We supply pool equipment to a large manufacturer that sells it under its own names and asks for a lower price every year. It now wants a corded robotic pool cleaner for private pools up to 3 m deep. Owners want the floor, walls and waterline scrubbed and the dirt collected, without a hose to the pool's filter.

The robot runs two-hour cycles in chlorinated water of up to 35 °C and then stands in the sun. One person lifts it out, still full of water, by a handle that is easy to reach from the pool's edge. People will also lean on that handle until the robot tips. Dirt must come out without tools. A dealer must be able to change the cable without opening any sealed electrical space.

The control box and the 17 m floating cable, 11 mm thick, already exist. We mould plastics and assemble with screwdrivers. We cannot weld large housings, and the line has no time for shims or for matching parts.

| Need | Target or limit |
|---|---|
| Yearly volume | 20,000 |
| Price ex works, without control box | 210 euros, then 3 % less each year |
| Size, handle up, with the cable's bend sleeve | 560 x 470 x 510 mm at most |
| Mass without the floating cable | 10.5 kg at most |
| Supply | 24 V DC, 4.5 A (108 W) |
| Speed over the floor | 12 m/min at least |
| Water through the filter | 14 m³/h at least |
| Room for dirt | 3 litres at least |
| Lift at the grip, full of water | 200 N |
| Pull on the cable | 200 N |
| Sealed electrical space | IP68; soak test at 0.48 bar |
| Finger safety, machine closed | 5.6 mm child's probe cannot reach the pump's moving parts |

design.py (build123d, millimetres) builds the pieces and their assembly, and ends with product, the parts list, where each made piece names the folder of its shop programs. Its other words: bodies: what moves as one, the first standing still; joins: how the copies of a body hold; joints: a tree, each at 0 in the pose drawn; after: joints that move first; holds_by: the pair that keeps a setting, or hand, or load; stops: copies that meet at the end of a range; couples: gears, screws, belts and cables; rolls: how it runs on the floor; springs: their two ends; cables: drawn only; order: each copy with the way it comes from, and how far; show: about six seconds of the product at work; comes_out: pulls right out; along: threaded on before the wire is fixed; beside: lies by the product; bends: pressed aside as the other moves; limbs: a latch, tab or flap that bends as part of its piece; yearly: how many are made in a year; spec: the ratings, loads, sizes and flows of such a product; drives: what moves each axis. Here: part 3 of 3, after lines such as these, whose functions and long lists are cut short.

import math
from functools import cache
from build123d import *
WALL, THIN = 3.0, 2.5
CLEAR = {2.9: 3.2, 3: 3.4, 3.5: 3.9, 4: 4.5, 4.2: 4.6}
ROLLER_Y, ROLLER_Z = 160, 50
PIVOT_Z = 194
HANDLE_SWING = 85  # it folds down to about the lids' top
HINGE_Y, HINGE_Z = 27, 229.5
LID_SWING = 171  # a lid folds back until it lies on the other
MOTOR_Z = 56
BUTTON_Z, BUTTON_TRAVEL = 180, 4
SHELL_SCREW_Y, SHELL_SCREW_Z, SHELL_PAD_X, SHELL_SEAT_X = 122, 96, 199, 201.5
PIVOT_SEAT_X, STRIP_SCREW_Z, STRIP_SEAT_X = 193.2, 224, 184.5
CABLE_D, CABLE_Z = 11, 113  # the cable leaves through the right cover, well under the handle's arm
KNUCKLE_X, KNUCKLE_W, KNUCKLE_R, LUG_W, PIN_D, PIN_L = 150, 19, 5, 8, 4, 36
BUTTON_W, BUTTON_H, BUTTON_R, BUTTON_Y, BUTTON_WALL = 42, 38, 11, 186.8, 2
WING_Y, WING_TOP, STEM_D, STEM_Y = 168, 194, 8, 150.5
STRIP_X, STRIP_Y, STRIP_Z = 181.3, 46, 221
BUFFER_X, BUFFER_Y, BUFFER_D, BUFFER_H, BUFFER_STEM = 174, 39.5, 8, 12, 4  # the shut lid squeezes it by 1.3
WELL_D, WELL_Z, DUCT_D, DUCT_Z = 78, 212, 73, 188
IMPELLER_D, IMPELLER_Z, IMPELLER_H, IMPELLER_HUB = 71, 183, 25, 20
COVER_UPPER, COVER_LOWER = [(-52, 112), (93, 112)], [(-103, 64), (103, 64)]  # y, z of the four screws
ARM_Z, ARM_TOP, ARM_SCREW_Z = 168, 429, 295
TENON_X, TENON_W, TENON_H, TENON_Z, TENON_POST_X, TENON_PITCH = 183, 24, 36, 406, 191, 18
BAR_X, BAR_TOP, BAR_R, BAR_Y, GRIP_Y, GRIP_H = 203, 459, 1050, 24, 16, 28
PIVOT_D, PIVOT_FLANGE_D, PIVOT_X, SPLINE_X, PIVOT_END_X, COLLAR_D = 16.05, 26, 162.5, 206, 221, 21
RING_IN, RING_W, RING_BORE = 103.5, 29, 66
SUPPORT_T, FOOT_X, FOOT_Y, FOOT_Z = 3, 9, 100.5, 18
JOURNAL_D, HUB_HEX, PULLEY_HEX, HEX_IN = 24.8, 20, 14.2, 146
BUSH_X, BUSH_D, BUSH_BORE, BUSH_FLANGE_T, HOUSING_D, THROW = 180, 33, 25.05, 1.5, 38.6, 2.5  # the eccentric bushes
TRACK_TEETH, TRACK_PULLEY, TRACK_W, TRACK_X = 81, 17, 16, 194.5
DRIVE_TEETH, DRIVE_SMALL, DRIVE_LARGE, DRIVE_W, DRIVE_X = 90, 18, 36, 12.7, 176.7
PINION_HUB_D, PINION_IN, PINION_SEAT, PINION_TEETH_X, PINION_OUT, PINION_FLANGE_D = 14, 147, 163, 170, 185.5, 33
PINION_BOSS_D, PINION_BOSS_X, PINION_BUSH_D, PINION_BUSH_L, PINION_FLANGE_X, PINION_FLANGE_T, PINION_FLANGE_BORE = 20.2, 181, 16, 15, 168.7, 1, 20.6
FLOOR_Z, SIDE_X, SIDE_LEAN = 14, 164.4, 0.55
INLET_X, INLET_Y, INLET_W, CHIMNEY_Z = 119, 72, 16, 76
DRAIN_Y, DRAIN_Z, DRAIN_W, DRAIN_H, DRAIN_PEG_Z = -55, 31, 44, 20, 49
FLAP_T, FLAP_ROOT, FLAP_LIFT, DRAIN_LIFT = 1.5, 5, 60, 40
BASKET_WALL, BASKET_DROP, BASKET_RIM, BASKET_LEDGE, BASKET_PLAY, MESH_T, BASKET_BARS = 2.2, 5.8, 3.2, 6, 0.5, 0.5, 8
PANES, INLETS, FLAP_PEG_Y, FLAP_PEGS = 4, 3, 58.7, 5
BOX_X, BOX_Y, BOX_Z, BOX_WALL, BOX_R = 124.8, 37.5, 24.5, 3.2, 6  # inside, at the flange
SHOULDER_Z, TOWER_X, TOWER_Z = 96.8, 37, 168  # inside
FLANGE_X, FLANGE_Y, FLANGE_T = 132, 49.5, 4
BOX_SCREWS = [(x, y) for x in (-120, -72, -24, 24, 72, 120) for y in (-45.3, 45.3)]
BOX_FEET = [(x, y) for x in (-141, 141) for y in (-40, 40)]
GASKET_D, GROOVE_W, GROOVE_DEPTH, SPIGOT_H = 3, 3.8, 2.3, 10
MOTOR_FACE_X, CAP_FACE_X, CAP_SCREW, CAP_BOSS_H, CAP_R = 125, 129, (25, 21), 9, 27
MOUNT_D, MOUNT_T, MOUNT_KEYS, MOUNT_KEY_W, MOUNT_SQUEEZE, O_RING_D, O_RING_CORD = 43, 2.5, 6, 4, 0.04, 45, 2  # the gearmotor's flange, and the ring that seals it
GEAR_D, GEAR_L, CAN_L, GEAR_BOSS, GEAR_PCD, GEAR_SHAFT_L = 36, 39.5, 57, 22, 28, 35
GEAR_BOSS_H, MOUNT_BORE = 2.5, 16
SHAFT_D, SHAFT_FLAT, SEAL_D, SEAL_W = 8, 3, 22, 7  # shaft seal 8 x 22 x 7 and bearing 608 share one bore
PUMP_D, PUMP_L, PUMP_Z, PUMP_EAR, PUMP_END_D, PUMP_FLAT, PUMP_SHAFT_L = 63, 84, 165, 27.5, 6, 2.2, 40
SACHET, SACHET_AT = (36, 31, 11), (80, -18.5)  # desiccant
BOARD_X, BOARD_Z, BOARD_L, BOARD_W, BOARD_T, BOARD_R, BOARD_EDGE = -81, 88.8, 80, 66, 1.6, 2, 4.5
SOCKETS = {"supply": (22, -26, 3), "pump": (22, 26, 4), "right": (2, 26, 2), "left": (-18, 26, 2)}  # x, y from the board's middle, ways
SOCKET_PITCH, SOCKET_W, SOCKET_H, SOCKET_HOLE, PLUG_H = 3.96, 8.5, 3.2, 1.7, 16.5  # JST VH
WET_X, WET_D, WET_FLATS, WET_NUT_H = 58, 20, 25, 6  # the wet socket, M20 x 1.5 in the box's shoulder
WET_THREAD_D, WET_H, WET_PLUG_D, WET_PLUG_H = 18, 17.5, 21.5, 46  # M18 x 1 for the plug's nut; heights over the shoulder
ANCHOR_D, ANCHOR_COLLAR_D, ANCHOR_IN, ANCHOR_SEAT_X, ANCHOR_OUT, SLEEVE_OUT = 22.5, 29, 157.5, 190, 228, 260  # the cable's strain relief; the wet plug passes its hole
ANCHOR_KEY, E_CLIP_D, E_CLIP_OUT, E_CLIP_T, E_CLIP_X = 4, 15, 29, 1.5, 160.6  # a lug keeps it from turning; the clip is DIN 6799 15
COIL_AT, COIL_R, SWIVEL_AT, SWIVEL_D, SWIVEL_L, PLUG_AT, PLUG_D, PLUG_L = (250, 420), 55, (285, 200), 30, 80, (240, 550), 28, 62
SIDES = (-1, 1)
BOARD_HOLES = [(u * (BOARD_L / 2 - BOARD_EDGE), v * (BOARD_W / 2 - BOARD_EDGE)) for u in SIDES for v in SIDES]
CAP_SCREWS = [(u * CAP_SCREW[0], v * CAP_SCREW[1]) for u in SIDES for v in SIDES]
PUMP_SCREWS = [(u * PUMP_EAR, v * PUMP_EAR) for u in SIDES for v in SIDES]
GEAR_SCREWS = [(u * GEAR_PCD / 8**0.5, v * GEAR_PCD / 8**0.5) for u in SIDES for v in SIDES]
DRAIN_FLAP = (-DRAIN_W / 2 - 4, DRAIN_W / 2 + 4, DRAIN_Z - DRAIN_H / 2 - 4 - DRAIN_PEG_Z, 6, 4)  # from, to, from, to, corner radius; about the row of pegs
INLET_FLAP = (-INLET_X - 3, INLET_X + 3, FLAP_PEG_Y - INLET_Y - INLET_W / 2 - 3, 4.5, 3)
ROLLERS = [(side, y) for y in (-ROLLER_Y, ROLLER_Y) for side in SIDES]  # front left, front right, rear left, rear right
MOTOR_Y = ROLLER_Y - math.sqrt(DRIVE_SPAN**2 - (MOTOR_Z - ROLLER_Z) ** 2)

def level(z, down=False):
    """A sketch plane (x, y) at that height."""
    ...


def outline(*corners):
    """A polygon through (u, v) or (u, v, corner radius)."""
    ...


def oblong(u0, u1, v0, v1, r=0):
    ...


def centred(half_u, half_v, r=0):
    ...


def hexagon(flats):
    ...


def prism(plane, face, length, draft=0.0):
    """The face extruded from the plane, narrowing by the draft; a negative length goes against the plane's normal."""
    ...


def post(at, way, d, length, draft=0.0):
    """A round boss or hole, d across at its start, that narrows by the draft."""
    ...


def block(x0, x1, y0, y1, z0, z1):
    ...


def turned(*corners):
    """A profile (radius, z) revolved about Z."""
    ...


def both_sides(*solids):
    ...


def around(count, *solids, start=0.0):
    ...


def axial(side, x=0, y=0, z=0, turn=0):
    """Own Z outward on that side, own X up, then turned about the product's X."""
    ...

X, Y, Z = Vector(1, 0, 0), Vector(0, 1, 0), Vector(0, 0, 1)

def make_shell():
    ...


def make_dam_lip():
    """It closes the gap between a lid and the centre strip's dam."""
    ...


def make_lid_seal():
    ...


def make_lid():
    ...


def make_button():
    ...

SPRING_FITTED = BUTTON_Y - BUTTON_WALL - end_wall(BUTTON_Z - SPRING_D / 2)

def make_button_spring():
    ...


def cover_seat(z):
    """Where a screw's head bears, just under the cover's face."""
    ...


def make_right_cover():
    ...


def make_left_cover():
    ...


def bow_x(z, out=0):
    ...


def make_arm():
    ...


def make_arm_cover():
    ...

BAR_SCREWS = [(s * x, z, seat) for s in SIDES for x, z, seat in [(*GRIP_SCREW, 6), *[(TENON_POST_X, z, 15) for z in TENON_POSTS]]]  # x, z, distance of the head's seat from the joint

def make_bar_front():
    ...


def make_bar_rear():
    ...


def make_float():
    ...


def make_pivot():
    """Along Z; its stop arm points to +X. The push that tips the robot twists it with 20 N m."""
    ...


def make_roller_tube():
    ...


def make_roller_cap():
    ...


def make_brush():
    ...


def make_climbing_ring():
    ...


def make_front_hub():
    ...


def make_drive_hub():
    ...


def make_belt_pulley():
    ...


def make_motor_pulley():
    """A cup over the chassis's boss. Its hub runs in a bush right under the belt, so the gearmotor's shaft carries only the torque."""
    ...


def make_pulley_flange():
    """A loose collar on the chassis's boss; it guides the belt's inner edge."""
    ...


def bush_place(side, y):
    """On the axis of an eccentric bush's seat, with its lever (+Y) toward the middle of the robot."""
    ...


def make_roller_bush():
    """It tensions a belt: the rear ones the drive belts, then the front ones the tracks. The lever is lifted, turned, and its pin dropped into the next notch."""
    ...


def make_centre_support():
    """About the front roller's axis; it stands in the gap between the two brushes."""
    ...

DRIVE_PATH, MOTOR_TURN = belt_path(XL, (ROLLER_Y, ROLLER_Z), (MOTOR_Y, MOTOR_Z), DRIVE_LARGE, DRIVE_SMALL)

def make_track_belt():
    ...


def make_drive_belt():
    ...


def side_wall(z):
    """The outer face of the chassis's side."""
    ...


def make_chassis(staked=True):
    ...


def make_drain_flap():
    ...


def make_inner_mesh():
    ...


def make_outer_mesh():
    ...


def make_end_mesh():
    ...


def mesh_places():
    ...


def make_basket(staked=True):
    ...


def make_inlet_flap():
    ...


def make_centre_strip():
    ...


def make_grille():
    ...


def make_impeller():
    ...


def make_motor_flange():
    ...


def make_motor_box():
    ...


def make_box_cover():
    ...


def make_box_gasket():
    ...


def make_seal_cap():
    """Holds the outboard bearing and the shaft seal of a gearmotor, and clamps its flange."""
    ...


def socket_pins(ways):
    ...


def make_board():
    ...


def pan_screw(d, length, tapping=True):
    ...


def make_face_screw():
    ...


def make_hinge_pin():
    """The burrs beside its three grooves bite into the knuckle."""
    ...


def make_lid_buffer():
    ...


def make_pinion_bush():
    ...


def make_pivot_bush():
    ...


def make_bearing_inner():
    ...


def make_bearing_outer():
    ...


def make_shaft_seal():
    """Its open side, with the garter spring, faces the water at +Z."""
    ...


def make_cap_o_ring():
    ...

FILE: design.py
def make_gearmotor():
    """The gearbox's face lies on z = 0; its terminals stand on +X and -X."""
    end = -GEAR_L - CAN_L
    with BuildPart() as motor:
        add(turned((0, end - 2), (5.7, end - 2), (5.7, end), (GEAR_D / 2 - 0.1, end, 1), (GEAR_D / 2 - 0.1, -GEAR_L - 0.5), (GEAR_D / 2 - 0.6, -GEAR_L - 0.5), (GEAR_D / 2 - 0.6, -GEAR_L), (GEAR_D / 2, -GEAR_L),
                   (GEAR_D / 2, -0.4), (GEAR_D / 2 - 0.4, 0), (GEAR_BOSS / 2, 0), (GEAR_BOSS / 2, GEAR_BOSS_H), (0, GEAR_BOSS_H)))
        add(both_sides(block(11.7, 12.3, -1.6, 1.6, end - 6, end)))
        add([post((u, v, 0), -Z, 3, 7) for u, v in GEAR_SCREWS] + [post((0, 0, 3), -Z, SHAFT_D + 0.2, 10)], mode=Mode.SUBTRACT)
    return motor.part


def make_gearmotor_shaft():
    flat = PINION_IN - MOTOR_FACE_X
    with BuildPart() as shaft:
        add(turned((2, GEAR_SHAFT_L), (2, GEAR_SHAFT_L - 11), (0, GEAR_SHAFT_L - 11), (0, -7), (SHAFT_D / 2, -7), (SHAFT_D / 2, GEAR_SHAFT_L - 0.5), (SHAFT_D / 2 - 0.5, GEAR_SHAFT_L)))
        add(both_sides(block(SHAFT_FLAT, 5, -5, 5, flat - 0.5, GEAR_SHAFT_L)), mode=Mode.SUBTRACT)
    return shaft.part


def make_pump_motor():
    """Its flange lies on z = 0."""
    r = PUMP_D / 2
    with BuildPart() as motor:
        add(turned((0, -PUMP_L - 4), (12, -PUMP_L - 4, 1), (12, -PUMP_L), (r, -PUMP_L, 2), (r, -10), (r + 1, -10), (r + 1, 0), (10, 0), (10, 5), (0, 5)))
        add(around(4, prism(level(0), oblong(r - 2, PUMP_EAR * 2**0.5 + 4.5, -4.5, 4.5, 4), -3), start=45))
        add([block(-10, -9.4, s * 20 - 2.4, s * 20 + 2.4, -PUMP_L - 6, -PUMP_L) for s in SIDES])  # terminals
        add([post((u, v, 0), -Z, CLEAR[3.5], 3) for u, v in PUMP_SCREWS] + [post((0, 0, 5), -Z, SHAFT_D + 0.2, 15)], mode=Mode.SUBTRACT)
    return motor.part


def make_pump_shaft():
    step = IMPELLER_Z - PUMP_Z
    with BuildPart() as shaft:
        add(turned((1.5, PUMP_SHAFT_L), (1.5, PUMP_SHAFT_L - 9), (0, PUMP_SHAFT_L - 9), (0, -10), (SHAFT_D / 2, -10), (SHAFT_D / 2, step - 1), (SHAFT_D / 2 - 0.3, step), (PUMP_END_D / 2, step), (PUMP_END_D / 2, PUMP_SHAFT_L - 0.3), (PUMP_END_D / 2 - 0.3, PUMP_SHAFT_L)))
        add(block(PUMP_FLAT, 5, -5, 5, step, PUMP_SHAFT_L), mode=Mode.SUBTRACT)
    return shaft.part


def make_wet_socket():
    """z = 0 is the box's outer face. Its three pins are potted, and a key clocks the plug."""
    r = WET_THREAD_D / 2
    with BuildPart() as body:
        add(prism(level(1), hexagon(WET_FLATS), 5.5))
        add(turned((0, -10), (WET_D / 2 - 0.7, -10), (WET_D / 2, -9.3), (WET_D / 2, 1), (r, 1), (r, WET_H - 0.6), (r - 0.6, WET_H), (r - 2, WET_H), (r - 2, WET_H - 10), (0, WET_H - 10)))
        add([block(r - 3, r - 1, -1, 1, WET_H - 10, WET_H - 1), *around(3, post((3, 0, WET_H - 10), Z, 2, 7), start=60)])
    return body.part


def make_wet_plug():
    """With its nut screwed down on the socket; the O-ring on its nose is left out"""
    r, thread = WET_PLUG_D / 2, WET_THREAD_D / 2
    with BuildPart() as body:
        add(turned((0, WET_H - 9.5), (thread - 2.6, WET_H - 9.5), (thread - 2.1, WET_H - 9), (thread - 2.1, WET_H), (thread, WET_H), (thread, WET_H - 9), (r, WET_H - 9), (r, WET_H + 6), (8.5, WET_H + 7), (8.5, WET_PLUG_H - 12),
                   (CABLE_D / 2 + 1, WET_PLUG_H), (0, WET_PLUG_H)))
        add([block(thread - 3.1, thread - 2, -1.1, 1.1, WET_H - 10, WET_H), *around(3, post((3, 0, WET_H - 10), Z, 2.05, 8), start=60)], mode=Mode.SUBTRACT)
        add(around(10, post((r + 0.9, 0, WET_H - 9), Z, 3, 16)), mode=Mode.SUBTRACT)  # grip of the nut
    return body.part


def make_cable_anchor():
    """Moulded onto the cable. Its collar and an E-clip pass a pull into the chassis, and the ribbed sleeve eases the bend."""
    r, collar, groove, bore = ANCHOR_D / 2, ANCHOR_COLLAR_D / 2, E_CLIP_D / 2, CABLE_D / 2 + 0.1
    with BuildPart() as anchor:
        add(turned((bore, ANCHOR_IN), (r - 1, ANCHOR_IN), (r, ANCHOR_IN + 1), (r, E_CLIP_X), (groove, E_CLIP_X), (groove, E_CLIP_X + E_CLIP_T + 0.05), (r, E_CLIP_X + E_CLIP_T + 0.05), (r, ANCHOR_SEAT_X), (collar, ANCHOR_SEAT_X),
                   (collar, ANCHOR_OUT, 1), (r - 1, ANCHOR_OUT), (bore + 1.8, SLEEVE_OUT), (bore, SLEEVE_OUT)))
        add([turned((bore + 1.2, z), (r, z), (r, z + 2), (bore + 1.2, z + 2)) for z in range(ANCHOR_OUT + 5, SLEEVE_OUT - 4, 5)], mode=Mode.SUBTRACT)
        add(block(r - 1, collar - 0.5, -ANCHOR_KEY / 2, ANCHOR_KEY / 2, ANCHOR_SEAT_X - ANCHOR_KEY, ANCHOR_SEAT_X))
    return anchor.part


def make_anchor_clip():
    """Open toward -X."""
    with BuildPart() as clip:
        with BuildSketch():
            Circle(E_CLIP_OUT / 2)
            Circle(E_CLIP_D / 2, mode=Mode.SUBTRACT)
            add(outline((0, 6.3), (-5.5, 6.3), (-E_CLIP_OUT / 2, 9.5), (-E_CLIP_OUT / 2, -9.5), (-5.5, -6.3), (0, -6.3)), mode=Mode.SUBTRACT)
            with PolarLocations(E_CLIP_D / 2, 2, start_angle=-60, angular_range=240):
                Circle(3, mode=Mode.SUBTRACT)
        extrude(amount=E_CLIP_T)
    return clip.part


def make_socket_seal():
    with BuildPart() as seal:
        add(turned((WET_D / 2 + 0.1, -0.2), (WET_FLATS / 2, -0.2), (WET_FLATS / 2, 1), (WET_D / 2 + 0.1, 1)))
    return seal.part


def make_socket_nut():
    with BuildPart() as nut:
        add(prism(level(0), hexagon(WET_FLATS + 1), -WET_NUT_H))
        add(post((0, 0, 0), -Z, WET_D, WET_NUT_H), mode=Mode.SUBTRACT)
    return nut.part


def make_desiccant():
    with BuildPart() as sachet:
        Box(*SACHET, align=(Align.CENTER, Align.CENTER, Align.MIN))
        fillet(sachet.edges(), 4)
    return sachet.part


def socket(ways):
    half = ways * SOCKET_PITCH / 2
    with BuildPart() as header:
        add([prism(level(0), centred(half, SOCKET_W / 2), SOCKET_H), block(1 - half, half - 1, SOCKET_W / 2 - 1.2, SOCKET_W / 2, 0, 9.4)])  # base and keying wall
        add([block(x - 0.57, x + 0.57, -0.57, 0.57, -3.4, 10.9) for x in socket_pins(ways)])
    return header.part


def plug(ways):
    half = ways * SOCKET_PITCH / 2
    with BuildPart() as housing:
        add(block(-half, half, -SOCKET_W / 2, SOCKET_W / 2 - 1.2, SOCKET_H, PLUG_H))
        add([block(x - 0.55, x + 0.55, -0.55, 0.55, 0, 11) for x in socket_pins(ways)], mode=Mode.SUBTRACT)
    return housing.part


def make_swivel():
    r = SWIVEL_D / 2
    with BuildPart() as swivel:
        add(turned((0, 0), (7.5, 0), (r, 16, 12), (r, SWIVEL_L / 2 - 0.5), (r - 1, SWIVEL_L / 2), (r, SWIVEL_L / 2 + 0.5), (r, SWIVEL_L - 16, 12), (7.5, SWIVEL_L), (0, SWIVEL_L)))
    return swivel.part


def make_cable_plug():
    r = PLUG_D / 2
    with BuildPart() as body:
        add(turned((0, 0), (7.5, 0), (9, 14), (r - 2, 18), (r - 2, 40), (r, 40), (r, 56), (r - 4, 56), (r - 4, PLUG_L), (r - 5.5, PLUG_L), (r - 5.5, 52), (0, 52)))
        add(around(10, post((r + 0.5, 0, 40), Z, 3, 16)), mode=Mode.SUBTRACT)  # grip of the screw nut
        add(around(3, post((4, 0, 52), Z, 2, 8)))
    return body.part


# Places


def upward(x, y, z):
    return Pos(x, y, z)


def downward(x, y, z):
    return Pos(x, y, z) * Rot(180, 0, 0)


HALF_TURN = [Rot(0, 0, 0), Rot(0, 0, 180)]
BOARD_PLACE = downward(BOARD_X, 0, BOARD_Z)
SOCKET_PLACES = {name: downward(BOARD_X + x, y, BOARD_Z - BOARD_T) for name, (x, y, ways) in SOCKETS.items()}
WET_PLACE = Pos(WET_X, 0, SHOULDER_Z + BOX_WALL) * Rot(0, 0, 30)
PIVOT_SEAT = PIVOT_END_X + 6

if __name__ == "__main__":
    lid, button, spring, pin = make_lid(), make_button(), make_button_spring(), make_hinge_pin()
    arm, arm_cover, pivot, lid_seal, dam_lip, foam, buffer = make_arm(), make_arm_cover(), make_pivot(), make_lid_seal(), make_dam_lip(), make_float(), make_lid_buffer()
    tube, cap, brush, ring, pulley = make_roller_tube(), make_roller_cap(), make_brush(), make_climbing_ring(), make_belt_pulley()
    front_hub, drive_hub, motor_pulley, pulley_flange, support = make_front_hub(), make_drive_hub(), make_motor_pulley(), make_pulley_flange(), make_centre_support()
    track_belt, drive_belt, roller_bush, pivot_bush = make_track_belt(), make_drive_belt(), make_roller_bush(), make_pivot_bush()
    basket, inlet_flap, drain_flap = make_basket(), make_inlet_flap(), make_drain_flap()
    meshes = {"inner": make_inner_mesh(), "outer": make_outer_mesh(), "end": make_end_mesh()}
    gearmotor, gear_shaft, seal_cap, seal, o_ring = make_gearmotor(), make_gearmotor_shaft(), make_seal_cap(), make_shaft_seal(), make_cap_o_ring()
    inner_ring, outer_ring, face_screw, motor_flange = make_bearing_inner(), make_bearing_outer(), make_face_screw(), make_motor_flange()
    pinion_bush, motor_socket, motor_plug = make_pinion_bush(), socket(2), plug(2)
    small, medium, long_screw, bar_screw, board_screw = pan_screw(3.5, 13), pan_screw(4.2, 13), pan_screw(4.2, 19), pan_screw(3.5, 25), pan_screw(2.9, 9.5)
    grip_screw, cover_screw, pulley_screw = pan_screw(3.5, 16), pan_screw(4.2, 38), pan_screw(4, 12, tapping=False)
    rearward = lambda x, y, z: Plane((x, y, z), X, Y).location
    assembly = Compound(children=[
        Pos() * make_chassis(),  # Chassis-1
        Pos() * make_shell(),  # Shell-1
        *[axial(s, SHELL_SEAT_X, y, SHELL_SCREW_Z) * long_screw for s in SIDES for y in (-SHELL_SCREW_Y, SHELL_SCREW_Y)],  # Shell screw
        Pos() * make_left_cover(),  # Left cover-1
        Pos() * make_right_cover(),  # Right cover-1
        *[axial(s, cover_seat(z), y, z) * cover_screw for s in SIDES for y, z in COVER_UPPER + COVER_LOWER],  # Cover screw
        Pos() * make_centre_strip(),  # Centre strip-1
        *[axial(s, STRIP_SEAT_X, 0, STRIP_SCREW_Z) * small for s in SIDES],  # Strip screw
        Pos() * make_grille(),  # Grille-1
        *[turn * lid for turn in HALF_TURN],  # Lid
        *[turn * lid_seal for turn in HALF_TURN],  # Lid seal
        *[turn * dam_lip for turn in HALF_TURN],  # Dam lip
        *[axial(s, KNUCKLE_X - PIN_L / 2, y, HINGE_Z) * pin for y in (-HINGE_Y, HINGE_Y) for s in SIDES],  # Hinge pin
        *[upward(s * BUFFER_X, y, STRIP_Z) * buffer for y in (-BUFFER_Y, BUFFER_Y) for s in SIDES],  # Lid buffer
        *[turn * button for turn in HALF_TURN],  # Button
        *[turn * rearward(0, BUTTON_WALL - BUTTON_Y, BUTTON_Z) * spring for turn in HALF_TURN],  # Button spring
        *[turn * arm for turn in HALF_TURN[::-1]],  # Arm
        *[turn * arm_cover for turn in HALF_TURN[::-1]],  # Arm cover
        *[axial(-s, -x, 0, z) * small for s in SIDES for x, z in ((bow_x(ARM_SCREW_Z) + 1, ARM_SCREW_Z), (bow_x(TENON_Z), TENON_Z))],  # Arm screw
        *[axial(s, 0, 0, PIVOT_Z) * pivot for s in SIDES],  # Pivot
        *[axial(s, PIVOT_SEAT_X, 0, PIVOT_Z) * pivot_bush for s in SIDES],  # Pivot bush
        *[axial(s, PIVOT_SEAT, 0, PIVOT_Z) * long_screw for s in SIDES],  # Pivot screw
        Pos() * make_bar_front(),  # Bar front-1
        HALF_TURN[1] * make_bar_rear(),  # Bar rear-1
        *[turn * foam for turn in HALF_TURN[::-1]],  # Float
        *[rearward(x, seat, z) * bar_screw for x, z, seat in BAR_SCREWS if abs(x) == TENON_POST_X],  # Bar screw
        *[rearward(x, seat, z) * grip_screw for x, z, seat in BAR_SCREWS if abs(x) != TENON_POST_X],  # Grip screw
        *[axial(s, 0, y, ROLLER_Z) * tube for s, y in ROLLERS],  # Roller tube
        *[axial(s, 0, y, ROLLER_Z) * cap for s, y in ROLLERS],  # Roller cap
        *[axial(s, 0, y, ROLLER_Z) * brush for s, y in ROLLERS],  # Brush
        *[axial(s, RING_IN, y, ROLLER_Z) * ring for s, y in ROLLERS],  # Climbing ring
        *[axial(s, 0, -ROLLER_Y, ROLLER_Z) * front_hub for s in SIDES],  # Front hub
        *[axial(s, 0, ROLLER_Y, ROLLER_Z) * drive_hub for s in SIDES],  # Drive hub
        *[axial(s, 0, y, ROLLER_Z) * pulley for s, y in ROLLERS],  # Belt pulley
        *[axial(s, HEX_IN + 2 * THIN, y, ROLLER_Z) * long_screw for s, y in ROLLERS],  # Hub screw
        *[bush_place(s, y) * roller_bush for s, y in ROLLERS],  # Roller bush
        *[turn * Pos(0, -ROLLER_Y, ROLLER_Z) * support for turn in HALF_TURN],  # Centre support
        *[downward(s * FOOT_X, y, FOOT_Z - WALL) * small for y in (-FOOT_Y, FOOT_Y) for s in SIDES],  # Support screw
        *[Pos(s * TRACK_X, 0, 0) * track_belt for s in SIDES],  # Track belt
        *[Pos(s * DRIVE_X, 0, 0) * drive_belt for s in SIDES],  # Drive belt
        *[axial(s, 0, MOTOR_Y, MOTOR_Z, MOTOR_TURN) * motor_pulley for s in SIDES],  # Motor pulley
        *[axial(s, PINION_BOSS_X, MOTOR_Y, MOTOR_Z) * pinion_bush for s in SIDES],  # Pinion bush
        *[axial(s, PINION_FLANGE_X, MOTOR_Y, MOTOR_Z) * pulley_flange for s in SIDES],  # Pulley flange

        *[axial(s, PINION_SEAT, MOTOR_Y, MOTOR_Z) * pulley_screw for s in SIDES],  # Pulley screw
        *[Pos(s * side_wall(DRAIN_PEG_Z), DRAIN_Y, DRAIN_PEG_Z) * Rot(0, s * SIDE_LEAN, 0) * Plane((0, 0, 0), s * Y, s * X).location * drain_flap for s in SIDES],  # Drain flap
        *[turn * basket for turn in HALF_TURN[::-1]],  # Basket
        *[turn * place * meshes[name] for turn in HALF_TURN[::-1] for name, place in mesh_places() if name == "inner"],  # Inner mesh
        *[turn * place * meshes[name] for turn in HALF_TURN[::-1] for name, place in mesh_places() if name == "outer"],  # Outer mesh
        *[turn * place * meshes[name] for turn in HALF_TURN[::-1] for name, place in mesh_places() if name == "end"],  # End mesh
        *[turn * Pos(0, FLAP_PEG_Y, CHIMNEY_Z + BASKET_WALL) * HALF_TURN[1] * inlet_flap for turn in HALF_TURN[::-1]],  # Inlet flap
        Pos() * make_motor_box(),  # Motor box-1
        *[upward(x, y, BOX_Z + FLANGE_T) * medium for x, y in BOX_FEET],  # Foot screw
        Pos() * make_box_cover(),  # Box cover-1
        Pos(0, 0, BOX_Z - GROOVE_DEPTH + GASKET_D / 2) * make_box_gasket(),  # Box gasket-1
        Pos(*SACHET_AT, BOX_Z - FLANGE_T + WALL) * make_desiccant(),  # Desiccant-1
        *[downward(x, y, BOX_Z - FLANGE_T) * small for x, y in BOX_SCREWS],  # Box screw
        *[axial(s, MOTOR_FACE_X, MOTOR_Y, MOTOR_Z, 90) * gearmotor for s in SIDES],  # Gearmotor
        *[axial(s, MOTOR_FACE_X, MOTOR_Y, MOTOR_Z, MOTOR_TURN) * gear_shaft for s in SIDES],  # Gearmotor shaft
        *[axial(s, MOTOR_FACE_X, MOTOR_Y, MOTOR_Z) * motor_flange for s in SIDES],  # Motor flange
        *[axial(s, CAP_FACE_X, MOTOR_Y + u, MOTOR_Z + v) * face_screw for s in SIDES for u, v in GEAR_SCREWS],  # Face screw
        *[axial(s, CAP_FACE_X, MOTOR_Y, MOTOR_Z) * seal_cap for s in SIDES],  # Seal cap
        *[axial(s, CAP_FACE_X + 0.5, MOTOR_Y, MOTOR_Z) * o_ring for s in SIDES],  # Cap O-ring
        *[axial(s, CAP_FACE_X, MOTOR_Y, MOTOR_Z) * inner_ring for s in SIDES],  # Bearing inner ring
        *[axial(s, CAP_FACE_X, MOTOR_Y, MOTOR_Z) * outer_ring for s in SIDES],  # Bearing outer ring
        *[axial(s, CAP_FACE_X + SEAL_W + 2, MOTOR_Y, MOTOR_Z) * seal for s in SIDES],  # Shaft seal
        Pos(0, 0, TOWER_Z + 4.5) * seal,  # Shaft seal-3
        *[axial(s, CAP_FACE_X + CAP_BOSS_H + WALL, MOTOR_Y + u, MOTOR_Z + v) * small for s in SIDES for u, v in CAP_SCREWS],  # Cap screw
        Pos(0, 0, PUMP_Z) * make_pump_motor(),  # Pump motor-1
        Pos(0, 0, PUMP_Z) * make_pump_shaft(),  # Pump shaft-1
        *[downward(x, y, PUMP_Z - 3) * small for x, y in PUMP_SCREWS],  # Pump screw
        Pos(0, 0, IMPELLER_Z) * make_impeller(),  # Impeller-1
        Pos(0, 0, IMPELLER_Z + IMPELLER_H) * pan_screw(3, 10, tapping=False),  # Impeller screw-1
        BOARD_PLACE * make_board(),  # Board-1
        *[BOARD_PLACE * Pos(u, v, BOARD_T) * board_screw for u, v in BOARD_HOLES],  # Board screw
        SOCKET_PLACES["supply"] * socket(3),  # Supply socket-1
        SOCKET_PLACES["supply"] * plug(3),  # Supply plug-1
        SOCKET_PLACES["pump"] * socket(4),  # Pump socket-1
        SOCKET_PLACES["pump"] * plug(4),  # Pump plug-1
        *[SOCKET_PLACES[name] * motor_socket for name in ("left", "right")],  # Motor socket
        *[SOCKET_PLACES[name] * motor_plug for name in ("left", "right")],  # Motor plug
        WET_PLACE * make_wet_socket(),  # Wet socket-1
        WET_PLACE * make_socket_seal(),  # Socket seal-1
        WET_PLACE * Pos(0, 0, -BOX_WALL) * make_socket_nut(),  # Socket nut-1
        WET_PLACE * make_wet_plug(),  # Wet plug-1
        axial(1, 0, 0, CABLE_Z) * make_cable_anchor(),  # Cable anchor-1
        axial(1, E_CLIP_X, 0, CABLE_Z) * make_anchor_clip(),  # Anchor clip-1
        rearward(*SWIVEL_AT, SWIVEL_D / 2) * make_swivel(),  # Cable swivel-1
        rearward(*PLUG_AT, PLUG_D / 2) * make_cable_plug(),  # Cable plug-1
    ])


def made(name, material, finish, **more):
    return name, {"folder": name.lower().replace(" ", "_"), "material": material, "finish": finish, **more}


def screws(standard, *names):
    return [(name, {"bought": standard, "material": "stainless steel 316", "finish": "stainless steel"}) for name in names]


def bought(name, what, material, finish, grams, **more):
    return name, {"bought": what, "material": material, "finish": finish, "grams": grams, **more}


def tapped(d, pitch, start, end, male=False):
    return {"male": male, "d": d, "pitch": pitch, "from": list(start), "to": list(end)}


def copies(name, first, last=None):
    return [f"{name}-{k}" for k in range(first, (last or first) + 1)]


def put(what, way=None, travel=0, **more):
    step = {"put": [what] if isinstance(what, str) else what, **more}
    return {**step, "from": list(way), "travel": travel} if way else step


def group(name, *steps):
    return {"group": name, "steps": list(steps)}


BLUE, BLACK, GREY = "#1464b4 plastic", "#17181a plastic", "#b4b4b8 plastic"
# The motors are ordered with their shafts: the gearmotors' 35 long with two flats, and all three hard-chromed and polished where the seal runs
GEARMOTOR = "planetary gear motor 36 mm, 24 V 1 A, 110 rpm, 1.5 N m, long stainless shaft with a hard-chromed seal track"
PUMP_MOTOR = "DC pump motor 63 mm, 24 V 3 A, 2800 rpm, 0.2 N m, ball bearings, 10k thermistor, stainless shaft with a hard-chromed seal track, black can"
WET_SOCKET = "bulkhead socket M20 x 1.5, 3 potted pins, keyed, 24 V 10 A, IP68"
ROLLER_NAMES = ["front left roller", "front right roller", "rear left roller", "rear right roller"]
HUBS = ["Front hub-1", "Front hub-2", "Drive hub-1", "Drive hub-2"]
END_NAMES, SIDE_NAMES = ["front", "rear"], ["left", "right"]
RATIO = DRIVE_LARGE / DRIVE_SMALL
GEARMOTOR_RPM, PUMP_RPM = 90, 2800  # under load: 14 m/min over the floor, and about 16 cubic metres an hour
BOARD_SOCKETS, BOARD_PLUGS = ([f"Supply {part}-1", f"Pump {part}-1", f"Motor {part}-1", f"Motor {part}-2"] for part in ("socket", "plug"))
BASKET_MESHES = [[f"Inner mesh-{k}", f"Outer mesh-{k}", *copies("End mesh", 2 * k - 1, 2 * k)] for k in (1, 2)]


def free_end(sizes):
    """A box round that part of a flap which bends open."""
    return [[sizes[0] - 1, sizes[2] - 1, -1], [sizes[1] + 1, -FLAP_ROOT, FLAP_T + 1]]


def cable(d, finish, *points):
    return {"d": d, "finish": finish, "through": [["frame", list(at), list(way)] for at, way in points]}


def plug_end(name, pin):
    """Where a lead enters its plug, from below."""
    x, y, ways = SOCKETS[name]
    return (BOARD_X + x + socket_pins(ways)[pin], y, BOARD_Z - BOARD_T - PLUG_H), Z


def floating_cable():
    """From the wet plug in a slack loop to the anchor, out to the swivel, then in a coil to the plug."""
    r, top = CABLE_D / 2, SHOULDER_Z + BOX_WALL + WET_PLUG_H
    bend = (ANCHOR_IN - WET_X) / 3
    first = [((WET_X, 0, top), Z), ((WET_X + bend, 0, top + bend), X), ((WET_X + 2 * bend, 0, top), -Z), ((ANCHOR_IN, 0, CABLE_Z), X), ((SLEEVE_OUT, 0, CABLE_Z), X),
             ((SLEEVE_OUT + 40, 45, CABLE_Z - 15), (0, 1, -0.6)), ((SWIVEL_AT[0] + 5, 125, 38), (-0.1, 1, -0.7)), ((*SWIVEL_AT, SWIVEL_D / 2), Y)]
    turns = [((COIL_AT[0] + COIL_R * math.cos(t), COIL_AT[1] + COIL_R * math.sin(t), r + (CABLE_D + 0.5) * t / math.tau), (-math.sin(t), math.cos(t), 0.03)) for t in (k * math.pi / 2 for k in range(13))]
    second = [((SWIVEL_AT[0], SWIVEL_AT[1] + SWIVEL_L, SWIVEL_D / 2), Y), *turns, ((PLUG_AT[0] + 25, PLUG_AT[1] - 50, 25), (-0.7, 1, -0.3)), ((*PLUG_AT, PLUG_D / 2), Y)]
    return [cable(CABLE_D, "#1070d8 plastic", *first), cable(CABLE_D, "#1070d8 plastic", *second)]


def leads():
    tail, out = MOTOR_FACE_X - GEAR_L - CAN_L - 6, []
    for k, colour in enumerate(("red", "black", "yellow")):
        y, z = -25.5 - 3 * k, 56
        x = WET_X + 3 - 3 * k
        out.append(cable(2.4, f"{colour} plastic", ((x, 0, SHOULDER_Z + BOX_WALL - 10), -Z), ((x, -11, 81), -Y), ((x - 3, y, 68), (-0.4, 0, -1)), ((40, y, z), -X), ((-40, y, z), -X), plug_end("supply", 2 - k)))
    for k, colour in enumerate(("red", "black")):
        s = SIDES[k]
        out.append(cable(2.2, f"{colour} plastic", ((-9.7, s * 20, PUMP_Z - PUMP_L - 6), -Z), ((-9.7 - 4 * k, 8 + 14 * k, 66 - 2 * k), (-0.3 - 0.7 * k, 1 - k, -0.4)), ((-35, 25 + 3 * k, 60), -X), plug_end("pump", 2 - k)))
        out.append(cable(1.2, "white plastic", ((3 * s, 24, PUMP_Z - PUMP_L), -Z), ((-8, 31 + 2 * k, 64), (-1, 0.2, -0.5)), ((-40, 31 + 2 * k, 57), -X), plug_end("pump", 3 - 3 * k)))
        out.append(cable(1.6, f"{colour} plastic", ((tail, MOTOR_Y + s * 12, MOTOR_Z), -X), ((8, 4 + 13 * k, 49), (-0.3, 1, -0.3)), ((-12, 27 + 2 * k, 47), -X), ((-62, 27 + 2 * k, 50), -X), plug_end("right", 1 - k)))
        out.append(cable(1.6, f"{colour} plastic", ((-tail, MOTOR_Y + s * 12, MOTOR_Z), X), ((-9, 6 + 12 * k, 42), (0, 1, -0.6)), ((-26, 31 + 2 * k, 39), -X), ((-80, 31 + 2 * k, 44), -X), plug_end("left", 1 - k)))
    return out


def motor_unit_steps():
    """The leads are plugged into the board while the box is open from end to end; they go onto the gearmotors' tabs last, by push-on receptacles."""
    steps = [put("Motor box-1"), put("Shaft seal-3", Z, 25), put(["Wet socket-1", "Socket seal-1"], Z, 20), put("Socket nut-1", -Z, 80),
             put(["Pump motor-1", "Pump shaft-1"], -Z, 190), put(copies("Pump screw", 1, 4), -Z, 160),
             group("board", put("Board-1"), put(BOARD_SOCKETS, -Z, 15)), put("@board", -Z, 75), put(copies("Board screw", 1, 4), -Z, 80), put(BOARD_PLUGS, -Z, 70)]
    for k, s in enumerate(SIDES, 1):
        steps += [group(f"drive {k}", put([f"Gearmotor-{k}", f"Gearmotor shaft-{k}"]), put(f"Motor flange-{k}", s * X, 40), put(copies("Face screw", 4 * k - 3, 4 * k), s * X, 45)), put(f"@drive {k}", s * X, 130),
                  group(f"cap {k}", put(f"Seal cap-{k}"), put(f"Shaft seal-{k}", s * X, 12), put([f"Bearing outer ring-{k}", f"Bearing inner ring-{k}"], -s * X, 12), put(f"Cap O-ring-{k}", -s * X, 6)),
                  put(f"@cap {k}", s * X, 40), put(copies("Cap screw", 4 * k - 3, 4 * k), s * X, 35)]
    return steps + [group("cover", put("Box cover-1"), put(["Box gasket-1", "Desiccant-1"], Z, 20)), put("@cover", -Z, 20), put(copies("Box screw", 1, len(BOX_SCREWS)), -Z, 20),
                    put("Impeller-1", Z, 30), put("Impeller screw-1", Z, 15)]


def roller_steps():
    steps = []
    for k, (s, y) in enumerate(ROLLERS, 1):
        steps.append(group(f"half {k}", put(f"Roller tube-{k}"), put(f"Roller cap-{k}", -s * X, 20), put(f"Brush-{k}", in_place="wound"), put(f"Climbing ring-{k}", s * X, 60)))
    for e, name in enumerate(END_NAMES):
        steps += [group(f"{name} roller", put(f"Centre support-{e + 1}"), put(f"@half {2 * e + 1}", -X, 25), put(f"@half {2 * e + 2}", X, 25)), put(f"@{name} roller", -Z, 110), put(copies("Support screw", 2 * e + 1, 2 * e + 2), -Z, 25)]
    for k, s in enumerate(SIDES, 1):  # with the bushes at their slackest, each belt is hung on the chassis's bosses and its wheels go in one by one; then the bushes are set
        steps += [put(f"Front hub-{k}", s * X, 60), put(f"Pulley flange-{k}", s * X, 40), put(f"Drive belt-{k}", s * X, 45), put(f"Drive hub-{k}", s * X, 60), put(f"Motor pulley-{k}", s * X, 60), put(f"Pulley screw-{k}", s * X, 55),
                  put(f"Track belt-{k}", s * X, 30), put(f"Belt pulley-{k}", s * X, 60), put(f"Belt pulley-{k + 2}", s * X, 60), put([f"Hub screw-{k}", f"Hub screw-{k + 2}"], s * X, 80)]
    return steps


def body_steps():
    steps = [step for k, e in enumerate(SIDES, 1) for step in (put(f"Button-{k}", path=[[0, -e * 8, 0], [0, 0, -120]]), put(f"Button spring-{k}", -e * Y, 50))]
    steps = [group("shell", put("Shell-1"), *steps), put("@shell", Z, 160)]
    for k, s in enumerate(SIDES, 1):
        steps += [put(copies("Shell screw", 2 * k - 1, 2 * k), s * X, 30), put(f"Pivot bush-{k}", s * X, 30), put(f"Pivot-{k}", path=[[-s * 66, 0, 0], [0, 0, 70]]),
                  put(f"{SIDE_NAMES[k - 1].title()} cover-1", s * X, 35), put(copies("Cover screw", 4 * k - 3, 4 * k), s * X, 50)]
    # The finished cable goes in from outside, wet plug first. To change it: unscrew the plug, pull the clip
    steps += [put("Cable anchor-1", X, 80), put("Anchor clip-1", path=[[0, 0, 30], [-40, 0, 0], [0, 0, 110]]), put("Wet plug-1", Z, 140)]
    for k in (1, 2):
        steps += [group(f"basket {k}", put(BASKET_MESHES[k - 1]), put(f"Basket-{k}", -Z, 210), put(f"Inlet flap-{k}", Z, 210)), put(f"@basket {k}", Z, 220)]
    steps += [group(f"lid {k}", put(f"Lid-{k}"), put(f"Lid seal-{k}", -Z, 40), put(f"Dam lip-{k}", -Z, 40)) for k in (1, 2)]
    steps += [group("top", put("Centre strip-1"), put("Grille-1", Z, 25), put(copies("Lid buffer", 1, 4), Z, 20), put("@lid 1", Z, 60), put("@lid 2", Z, 60), put(["Hinge pin-1", "Hinge pin-3"], -X, 60), put(["Hinge pin-2", "Hinge pin-4"], X, 60)),
              put("@top", Z, 60, aside={"Button-1": [0, BUTTON_TRAVEL, 0], "Button-2": [0, -BUTTON_TRAVEL, 0]}), put("Strip screw-1", -X, 25), put("Strip screw-2", X, 25)]
    for k, s in enumerate(SIDES, 1):
        steps += [group(f"arm {k}", put(f"Arm-{k}"), put(f"Arm cover-{k}", -s * X, 20), put(copies("Arm screw", 2 * k - 1, 2 * k), -s * X, 50)), put(f"@arm {k}", s * X, 30), put(f"Pivot screw-{k}", s * X, 40)]
    return steps + [put("Bar front-1", -Y, 45), put(copies("Float", 1, 2), Y, 50), put("Bar rear-1", Y, 50), put(copies("Bar screw", 1, 4) + copies("Grip screw", 1, 2), Y, 45)]


product = {
    "name": "Robotic pool cleaner",
    "yearly": 20000,
    "pieces": dict([
        made("Chassis", "ABS", "#4a4b4e plastic", set=True),
        made("Shell", "ASA", BLUE),
        *[made(name, "ASA", BLACK) for name in ("Lid", "Centre strip", "Grille", "Arm", "Arm cover", "Bar front", "Bar rear")],
        *[made(name, "ASA", "#222326 plastic") for name in ("Left cover", "Right cover")],
        made("Button", "acetal (POM)", "#303030 plastic"),
        made("Button spring", "stainless steel 304", "stainless steel"),
        made("Pivot", "PBT-GF30", BLACK),
        made("Float", "foam", "white foam"),  # closed-cell polypropylene bead foam
        made("Roller tube", "ABS", GREY),
        *[made(name, "acetal (POM)", GREY) for name in ("Roller cap", "Front hub", "Drive hub")],
        *[made(name, "acetal (POM)", "white plastic") for name in ("Belt pulley", "Motor pulley")],
        made("Pulley flange", "stainless steel 316", "stainless steel"),
        made("Roller bush", "HDPE", "dark grey plastic"),
        made("Brush", "rubber EPDM", "#18191b rubber"),
        made("Climbing ring", "foam", "#a8a8ac foam"),  # open-cell PVA sponge
        made("Centre support", "PP-GF30", BLACK),
        *[made(name, "silicone", "light grey rubber") for name in ("Drain flap", "Inlet flap")],
        made("Basket", "PP", "white plastic", set=True),
        *[made(name, "fabric", "light grey fabric") for name in ("Inner mesh", "Outer mesh", "End mesh")],  # woven polyester filter mesh
        *[made(name, "PP-GF30", BLACK) for name in ("Motor box", "Seal cap", "Motor flange")],  # they carry the warm motors
        made("Box cover", "PC-ABS", BLACK),
        made("Impeller", "PP-GF30", "#d2cc28 plastic"),
        made("Board", "FR4", "green"),
        *screws("TAPPING 4.2x38", "Cover screw"),
        *screws("TAPPING 4.2x19", "Shell screw", "Pivot screw", "Hub screw"),
        *screws("TAPPING 4.2x13", "Foot screw"),
        *screws("TAPPING 3.5x25", "Bar screw"),
        *screws("TAPPING 3.5x16", "Grip screw"),
        *screws("TAPPING 3.5x13", "Strip screw", "Arm screw", "Support screw", "Box screw", "Cap screw", "Pump screw"),
        *screws("TAPPING 2.9x9.5", "Board screw"),
        # The three kinds of metric screw come with a locking patch on the thread
        *screws("ISO7045 M4x12", "Pulley screw"),
        *screws("ISO7045 M3x10", "Impeller screw"),
        *screws("ISO10642 M3x10", "Face screw"),
        bought("Hinge pin", "grooved pin ISO 8742 4 x 36, centre grooves, stainless", "stainless steel 316", "stainless steel", 3.5),
        bought("Lid seal", "self-adhesive sealing strip 5 x 4, soft EPDM foam, 3 kPa, 740 long", "foam", "black foam", 1.5),
        bought("Dam lip", "self-adhesive sealing strip 3 x 3, soft EPDM foam, 3 kPa, 360 long", "foam", "black foam", 0.3),
        bought("Lid buffer", "push-in stem bumper 8 x 12, silicone 60 Shore A, for a 4 mm hole in a 2.5 mm panel", "silicone", "black rubber", 0.7),
        ("Bearing inner ring", {"bought": "BEARING 608"}),
        ("Bearing outer ring", {"bought": "BEARING 608"}),
        ("Cap O-ring", {"bought": f"ORING {O_RING_D}x{O_RING_CORD}", "material": "rubber NBR"}),
        bought("Box gasket", "O-ring 204 x 3, NBR 50 Shore A", "rubber NBR", "black rubber", 5.5),
        bought("Desiccant", "self-adhesive desiccant sachet, silica gel, 8 g", "paper", "#c8a468 paper", 8),
        bought("Shaft seal", "rotary shaft seal 8 x 22 x 7, twin lip, NBR, stainless spring", "rubber NBR", "black rubber", 5.1),
        bought("Pinion bush", "plain bush 14 x 16 x 15, plastic", "filled pa6 with solid lubricant", "dark grey plastic", 1),
        bought("Pivot bush", "flanged plain bush 16 x 18 x 17, flange 24, plastic", "filled pa6 with solid lubricant", "light grey plastic", 1.6),
        bought("Track belt", "timing belt T10, toothed on both sides, 16 wide, endless, 810 long, 81 teeth", "polyurethane rubber", "#c3c61e rubber", 75, flexible=True),
        bought("Drive belt", "timing belt XL, 12.7 wide, endless, 457.2 long, 90 teeth, polyurethane with aramid cords", "polyurethane rubber", "black rubber", 13, flexible=True),
        bought("Gearmotor", GEARMOTOR, "steel and zinc", "steel", 410, threads=[tapped(3, 0.5, (u, v, 0), (u, v, -7)) for u, v in GEAR_SCREWS]),
        bought("Gearmotor shaft", GEARMOTOR, "stainless steel 316", "stainless steel", 15, threads=[tapped(4, 0.7, (0, 0, GEAR_SHAFT_L), (0, 0, GEAR_SHAFT_L - 11))]),
        bought("Pump motor", PUMP_MOTOR, "steel", "black paint", 1000),
        bought("Pump shaft", PUMP_MOTOR, "stainless steel 316", "stainless steel", 14, threads=[tapped(3, 0.5, (0, 0, PUMP_SHAFT_L), (0, 0, PUMP_SHAFT_L - 9))]),
        bought("Wet socket", WET_SOCKET, "brass and pa6", "black plastic", 14, threads=[tapped(WET_D, 1.5, (0, 0, 1), (0, 0, -10), male=True), tapped(WET_THREAD_D, 1, (0, 0, 7), (0, 0, WET_H), male=True)]),
        bought("Socket seal", WET_SOCKET, "rubber NBR", "black rubber", 0.4),
        bought("Socket nut", WET_SOCKET, "pa6", "black plastic", 2, threads=[tapped(WET_D, 1.5, (0, 0, 0), (0, 0, -WET_NUT_H))]),
        # Wet plug, anchor, swivel and plug come on the floating cable, as a tested set
        bought("Wet plug", "overmoulded cable plug with screw nut M18 x 1, 3 pins, keyed, 24 V 10 A, IP68", "brass and pa6", "black plastic", 16, threads=[tapped(WET_THREAD_D, 1, (0, 0, WET_H - 9), (0, 0, WET_H))]),
        bought("Cable anchor", "overmoulded strain relief grommet with bend sleeve, for an 11 mm cable, 300 N", "pa6 and tpu", "black plastic", 36),
        bought("Anchor clip", "E-clip DIN 6799 15, stainless", "stainless spring steel 301", "stainless steel", 4),
        bought("Supply socket", "keyed board header JST VH, 3 ways, 10 A", "brass and pa6", "white plastic", 1),
        bought("Supply plug", "keyed crimp plug JST VH, 3 ways, 10 A", "pa6", "white plastic", 1.2),
        bought("Pump socket", "keyed board header JST VH, 4 ways, 10 A", "brass and pa6", "white plastic", 1.3),
        bought("Pump plug", "keyed crimp plug JST VH, 4 ways, 10 A", "pa6", "white plastic", 1.6),
        bought("Motor socket", "keyed board header JST VH, 2 ways, 10 A", "brass and pa6", "white plastic", 0.7),
        bought("Motor plug", "keyed crimp plug JST VH, 2 ways, 10 A", "pa6", "white plastic", 0.8),
        bought("Cable swivel", "sealed cable swivel with slip ring, 3 ways, 24 V 10 A", "pa6", "grey plastic", 60),
        bought("Cable plug", "keyed cable plug with screw nut, 3 pins, 24 V 10 A, IP67", "pa6", "#606266 plastic", 35),
    ]),
    "bodies": {
        "frame": ["Chassis-1"],
        **{name: [f"{piece}-{k}" for piece in ("Roller tube", "Roller cap", "Brush", "Climbing ring", "Belt pulley", "Hub screw")] + [HUBS[k - 1]] for k, name in enumerate(ROLLER_NAMES, 1)},
        **{f"{side} motor": [f"{piece}-{k}" for piece in ("Gearmotor shaft", "Bearing inner ring", "Motor pulley", "Pulley screw")] for k, side in enumerate(SIDE_NAMES, 1)},
        "impeller": ["Pump shaft-1", "Impeller-1", "Impeller screw-1"],
        "handle": ["Bar front-1", "Bar rear-1", *copies("Bar screw", 1, 4), *copies("Arm screw", 1, 4), *[f"{piece}-{k}" for piece in ("Arm", "Arm cover", "Pivot", "Pivot screw", "Float", "Grip screw") for k in (1, 2)]],
        **{f"{end} lid": [f"Lid-{k}", f"Lid seal-{k}", f"Dam lip-{k}"] for k, end in enumerate(END_NAMES, 1)},
        **{f"{end} button": [f"Button-{k}"] for k, end in enumerate(END_NAMES, 1)},
        **{f"{end} basket": [f"Basket-{k}", f"Inlet flap-{k}", *BASKET_MESHES[k - 1]] for k, end in enumerate(END_NAMES, 1)},
    },
    "joins": [
        # Caps, bushes and bearings are also shut in by their neighbours, so no press fit in plastic holds one alone
        *[[f"{a}-{k}", b.format(k), "press"] for k in range(1, 5) for a, b in (("Roller cap", "Roller tube-{}"), ("Hinge pin", "Centre strip-1"))],
        *[[f"{a}-{k}", b.format(k), "press"] for k in (1, 2) for a, b in (("Pivot bush", "Chassis-1"), ("Pinion bush", "Chassis-1"), ("Shaft seal", "Seal cap-{}"), ("Bearing outer ring", "Seal cap-{}"))],
        ["Shaft seal-3", "Motor box-1", "press"],  # a seal's rubber jacket is 0.15 to 0.3 over the size drawn
        *[[f"Bearing inner ring-{k}", f"Gearmotor shaft-{k}", "press"] for k in (1, 2)],  # a push fit by hand
        *[[f"Brush-{k}", f"Roller tube-{k}", "snap"] for k in range(1, 5)],  # its tabs are pulled over the studs' heads
        *[[f"Climbing ring-{k}", f"Brush-{k}", "press"] for k in range(1, 5)],  # stretched on
        *[[a, b, "stake"] for k in (1, 2) for a, b in (("Chassis-1", f"Drain flap-{k}"), (f"Basket-{k}", f"Inlet flap-{k}"))],
        *[[f"Lid buffer-{k}", "Centre strip-1", "snap"] for k in range(1, 5)],
        ["Desiccant-1", "Box cover-1", "glue"],
        *[[f"{a}-{k}", f"Lid-{k}", "glue"] for k in (1, 2) for a in ("Lid seal", "Dam lip")],
        ["Anchor clip-1", "Cable anchor-1", "clamp"],
        ["Grille-1", "Centre strip-1", "snap"],
        *[[f"Basket-{k}", mesh, "overmould"] for k in (1, 2) for mesh in BASKET_MESHES[k - 1]],
        *[[name, "Board-1", "solder"] for name in BOARD_SOCKETS],
        # The plugs are pushed on and latch
        *[[a, b, "press"] for a, b in zip(BOARD_PLUGS, BOARD_SOCKETS)],
    ],
    "joints": [
        *[{"name": name, "type": "hinge", "on": "frame", "moves": name, "at": [s * BUSH_X, y, ROLLER_Z], "axis": [1, 0, 0]} for name, (s, y) in zip(ROLLER_NAMES, ROLLERS)],
        *[{"name": f"{side} motor", "type": "hinge", "on": "frame", "moves": f"{side} motor", "at": [s * CAP_FACE_X, MOTOR_Y, MOTOR_Z], "axis": [1, 0, 0]} for side, s in zip(SIDE_NAMES, SIDES)],
        {"name": "impeller", "type": "hinge", "on": "frame", "moves": "impeller", "at": [0, 0, PUMP_Z], "axis": [0, 0, 1]},
        # In the water its floats hold the handle up; on land it falls to a stop
        {"name": "handle", "type": "hinge", "on": "frame", "moves": "handle", "at": [0, 0, PIVOT_Z], "axis": [1, 0, 0], "range": [-HANDLE_SWING, HANDLE_SWING], "holds_by": "load"},
        *[joint for k, (end, e) in enumerate(zip(END_NAMES, SIDES), 1) for joint in (
            {"name": f"{end} button", "type": "slide", "on": "frame", "moves": f"{end} button", "at": [0, e * WING_Y, BUTTON_Z], "axis": [0, -e, 0], "range": [0, BUTTON_TRAVEL]},
            {"name": f"{end} lid", "type": "hinge", "on": "frame", "moves": f"{end} lid", "at": [0, e * HINGE_Y, HINGE_Z], "axis": [e, 0, 0], "range": [0, LID_SWING],
             "after": {f"{end} button": BUTTON_TRAVEL, "handle": e * HANDLE_SWING}, "holds_by": [f"Button-{k}", f"Lid-{k}"]},
            {"name": f"{end} basket", "type": "slide", "on": "frame", "moves": f"{end} basket", "at": [0, e * INLET_Y, CHIMNEY_Z], "axis": [0, 0, 1], "range": [0, 220], "comes_out": True, "holds_by": "hand",
             "after": {f"{end} button": BUTTON_TRAVEL, "handle": e * HANDLE_SWING, f"{end} lid": LID_SWING}})],
    ],
    "stops": [
        *[{"joint": "handle", "at": s * HANDLE_SWING, "between": ["Pivot-1", "Chassis-1"]} for s in SIDES],
        *[stop for k, end in enumerate(END_NAMES, 1) for stop in (
            {"joint": f"{end} lid", "at": 0, "between": [f"Lid-{k}", "Shell-1"]}, {"joint": f"{end} lid", "at": LID_SWING, "between": [f"Lid-{k}", f"Lid-{3 - k}"]},
            {"joint": f"{end} button", "at": 0, "between": [f"Button-{k}", "Shell-1"]}, {"joint": f"{end} button", "at": BUTTON_TRAVEL, "between": [f"Button-{k}", "Chassis-1"]},
            {"joint": f"{end} basket", "at": 0, "between": [f"Basket-{k}", "Chassis-1"]})],
    ],
    "limbs": [
        *[{"name": f"{end} inlet flap", "of": f"Inlet flap-{k}", "box": free_end(INLET_FLAP), "at": [0, e * (FLAP_PEG_Y + FLAP_ROOT), CHIMNEY_Z + BASKET_WALL + FLAP_T], "axis": [e, 0, 0], "range": [0, FLAP_LIFT]}
          for k, (end, e) in enumerate(zip(END_NAMES, SIDES), 1)],
        *[{"name": f"{side} drain flap", "of": f"Drain flap-{k}", "box": free_end(DRAIN_FLAP), "at": [s * (side_wall(DRAIN_PEG_Z) + FLAP_T), DRAIN_Y, DRAIN_PEG_Z - FLAP_ROOT], "axis": [0, -s, 0], "range": [0, DRAIN_LIFT]}
          for k, (side, s) in enumerate(zip(SIDE_NAMES, SIDES), 1)],
    ],
    "bends": [*[[f"Dam lip-{k}", "Centre strip-1"] for k in (1, 2)],
              *[[f"Lid buffer-{k}", f"Lid-{(k + 1) // 2}"] for k in range(1, 5)],  # when the button is pressed, they lift the lid's edge by about 8
              *[[f"Lid seal-{k}", f"Basket-{k}"] for k in (1, 2)]],  # 11 N, which also hold the basket down on its chimney
    "couples": [couple for k, side in enumerate(SIDE_NAMES, 1) for couple in (
        {"follows": f"{side} motor", "drive": f"rear {side} roller", "between": [f"Motor pulley-{k}", f"Drive hub-{k}"], "belt": f"Drive belt-{k}"},
        {"follows": f"front {side} roller", "drive": f"rear {side} roller", "between": [f"Belt pulley-{k}", f"Belt pulley-{k + 2}"], "belt": f"Track belt-{k}"})],
    "drives": [
        *[{"joint": f"rear {side} roller", "by": [f"Gearmotor-{k}", f"Gearmotor shaft-{k}"], "rated": 2.0, "peak": 2.8, "speed": GEARMOTOR_RPM / RATIO * 6} for k, side in enumerate(SIDE_NAMES, 1)],
        {"joint": "impeller", "by": ["Pump motor-1", "Pump shaft-1"], "rated": 0.2, "peak": 0.3, "speed": PUMP_RPM * 6},
    ],
    "rolls": {"along": [0, -1, 0], "wheels": [[name, f"Climbing ring-{k}"] for k, name in enumerate(ROLLER_NAMES, 1)]},
    "springs": [{"copy": f"Button spring-{k}", "from": [f"{end} button", [0, e * (BUTTON_Y - BUTTON_WALL), BUTTON_Z]], "to": ["frame", [0, e * (BUTTON_Y - BUTTON_WALL - SPRING_FITTED), BUTTON_Z]]} for k, (end, e) in enumerate(zip(END_NAMES, SIDES), 1)],
    # Supply: 24 V DC, 4.5 A from the poolside control box (left out), whose on/off key and overload trip are the stop: they cut this rail.
    #   It comes by the floating cable (plug, swivel and wet plug, each for 10 A; +24 V, 0 V and link cores) to the wet socket, J1 and the 7 A fuse, which only backs up that trip.
    #   U6 measures the whole rail at R15. U1 makes 3.3 V, 15 mA of it for the logic.
    # Left and right gearmotor, 0.5 to 0.7 A each in work: bridges U4 and U5, good for 3.6 A, limit them to 1.03 A, their peak torque; leads to J3 and J4.
    # Pump motor, rated 3 A and working at 2.4 A: low-side switch Q1, whose shunt senses dry running; leads to J2, with those of its thermistor, which slows it from 80 C.
    #   Its peak, 4.5 A in the winding, comes only at a start or a jam: U2's comparator ends each pulse there, and the short pulses take under 2 A from the rail.
    # The pump gets what the tracks leave of the rail. With both at their limit: 2 x 1.03 + 2.4 + 0.02 = 4.48 A; on the floor 3.4 to 3.8 A.
    # Controller U2, and accelerometer and gyroscope U3, are on the board; Q2 answers the control box on the link core.
    # There are no brakes and no encoders.
    "cables": floating_cable() + leads(),
    "order": [put("Chassis-1"), *[put(f"Roller bush-{k}", s * X, 25) for k, (s, y) in enumerate(ROLLERS, 1)], *[put([f"Pinion bush-{k}", f"Drain flap-{k}"], s * X, 40) for k, s in enumerate(SIDES, 1)],
              group("motor unit", *motor_unit_steps()), put("@motor unit", Z, 220), put(copies("Foot screw", 1, 4), Z, 220),
              *roller_steps(), *body_steps(), put(["Cable swivel-1", "Cable plug-1"], Z, 40)],
    "show": [
        {"move": {"roll": 250, "impeller": 1440, "handle": -25, **{f"{end} inlet flap": FLAP_LIFT for end in END_NAMES}}, "seconds": 1.6},
        {"move": {"roll": 0, "impeller": 2880, "handle": 25}, "seconds": 1.6},
        {"move": {"handle": -HANDLE_SWING, "front button": BUTTON_TRAVEL, **{f"{end} inlet flap": 0 for end in END_NAMES}}, "seconds": 0.7},
        {"move": {"front lid": LID_SWING}, "seconds": 0.8},
        {"move": {"front basket": 150}, "seconds": 0.8},
        {"move": {"front basket": 0}, "seconds": 0.6},
        {"move": {"front lid": 0}, "seconds": 0.6},
        {"move": {"handle": 0, "front button": 0}, "seconds": 0.6},
    ],
    "beside": ["Cable swivel-1", "Cable plug-1"],
    "spec": {
        "grams": 9500,
        "volts": 24, "watts": 108,
        "ip": 68,  # of the motor unit; all else floods and drains
        "loads": [{"on": "Bar front-1", "newtons": 200, "way": [0, 0, 1], "at": [0, -5, BAR_TOP - GRIP_H]},  # lifted out of the pool, full of water
                  {"joint": "handle", "newtons": 165},  # pressed down on its stop, 90 beyond the roller: 93 N x 160 / 90 tips the robot
                  {"on": "Cable anchor-1", "newtons": 200, "way": [1, 0, 0], "at": [ANCHOR_OUT, 0, CABLE_Z]},  # hauled in by the cable
                  {"in": "Motor box-1", "bar": 0.48}],  # the soak test, whose pressure acts from outside
        "flows": [{"of": "water", "bar": 0.05, "in": [0, e * INLET_Y, FLOOR_Z + 2], "out": [0, WELL_D / 2 - 8, STRIP_Z - 1], "open": {f"{end} inlet flap": FLAP_LIFT}} for end, e in zip(END_NAMES, SIDES)],
    },
}
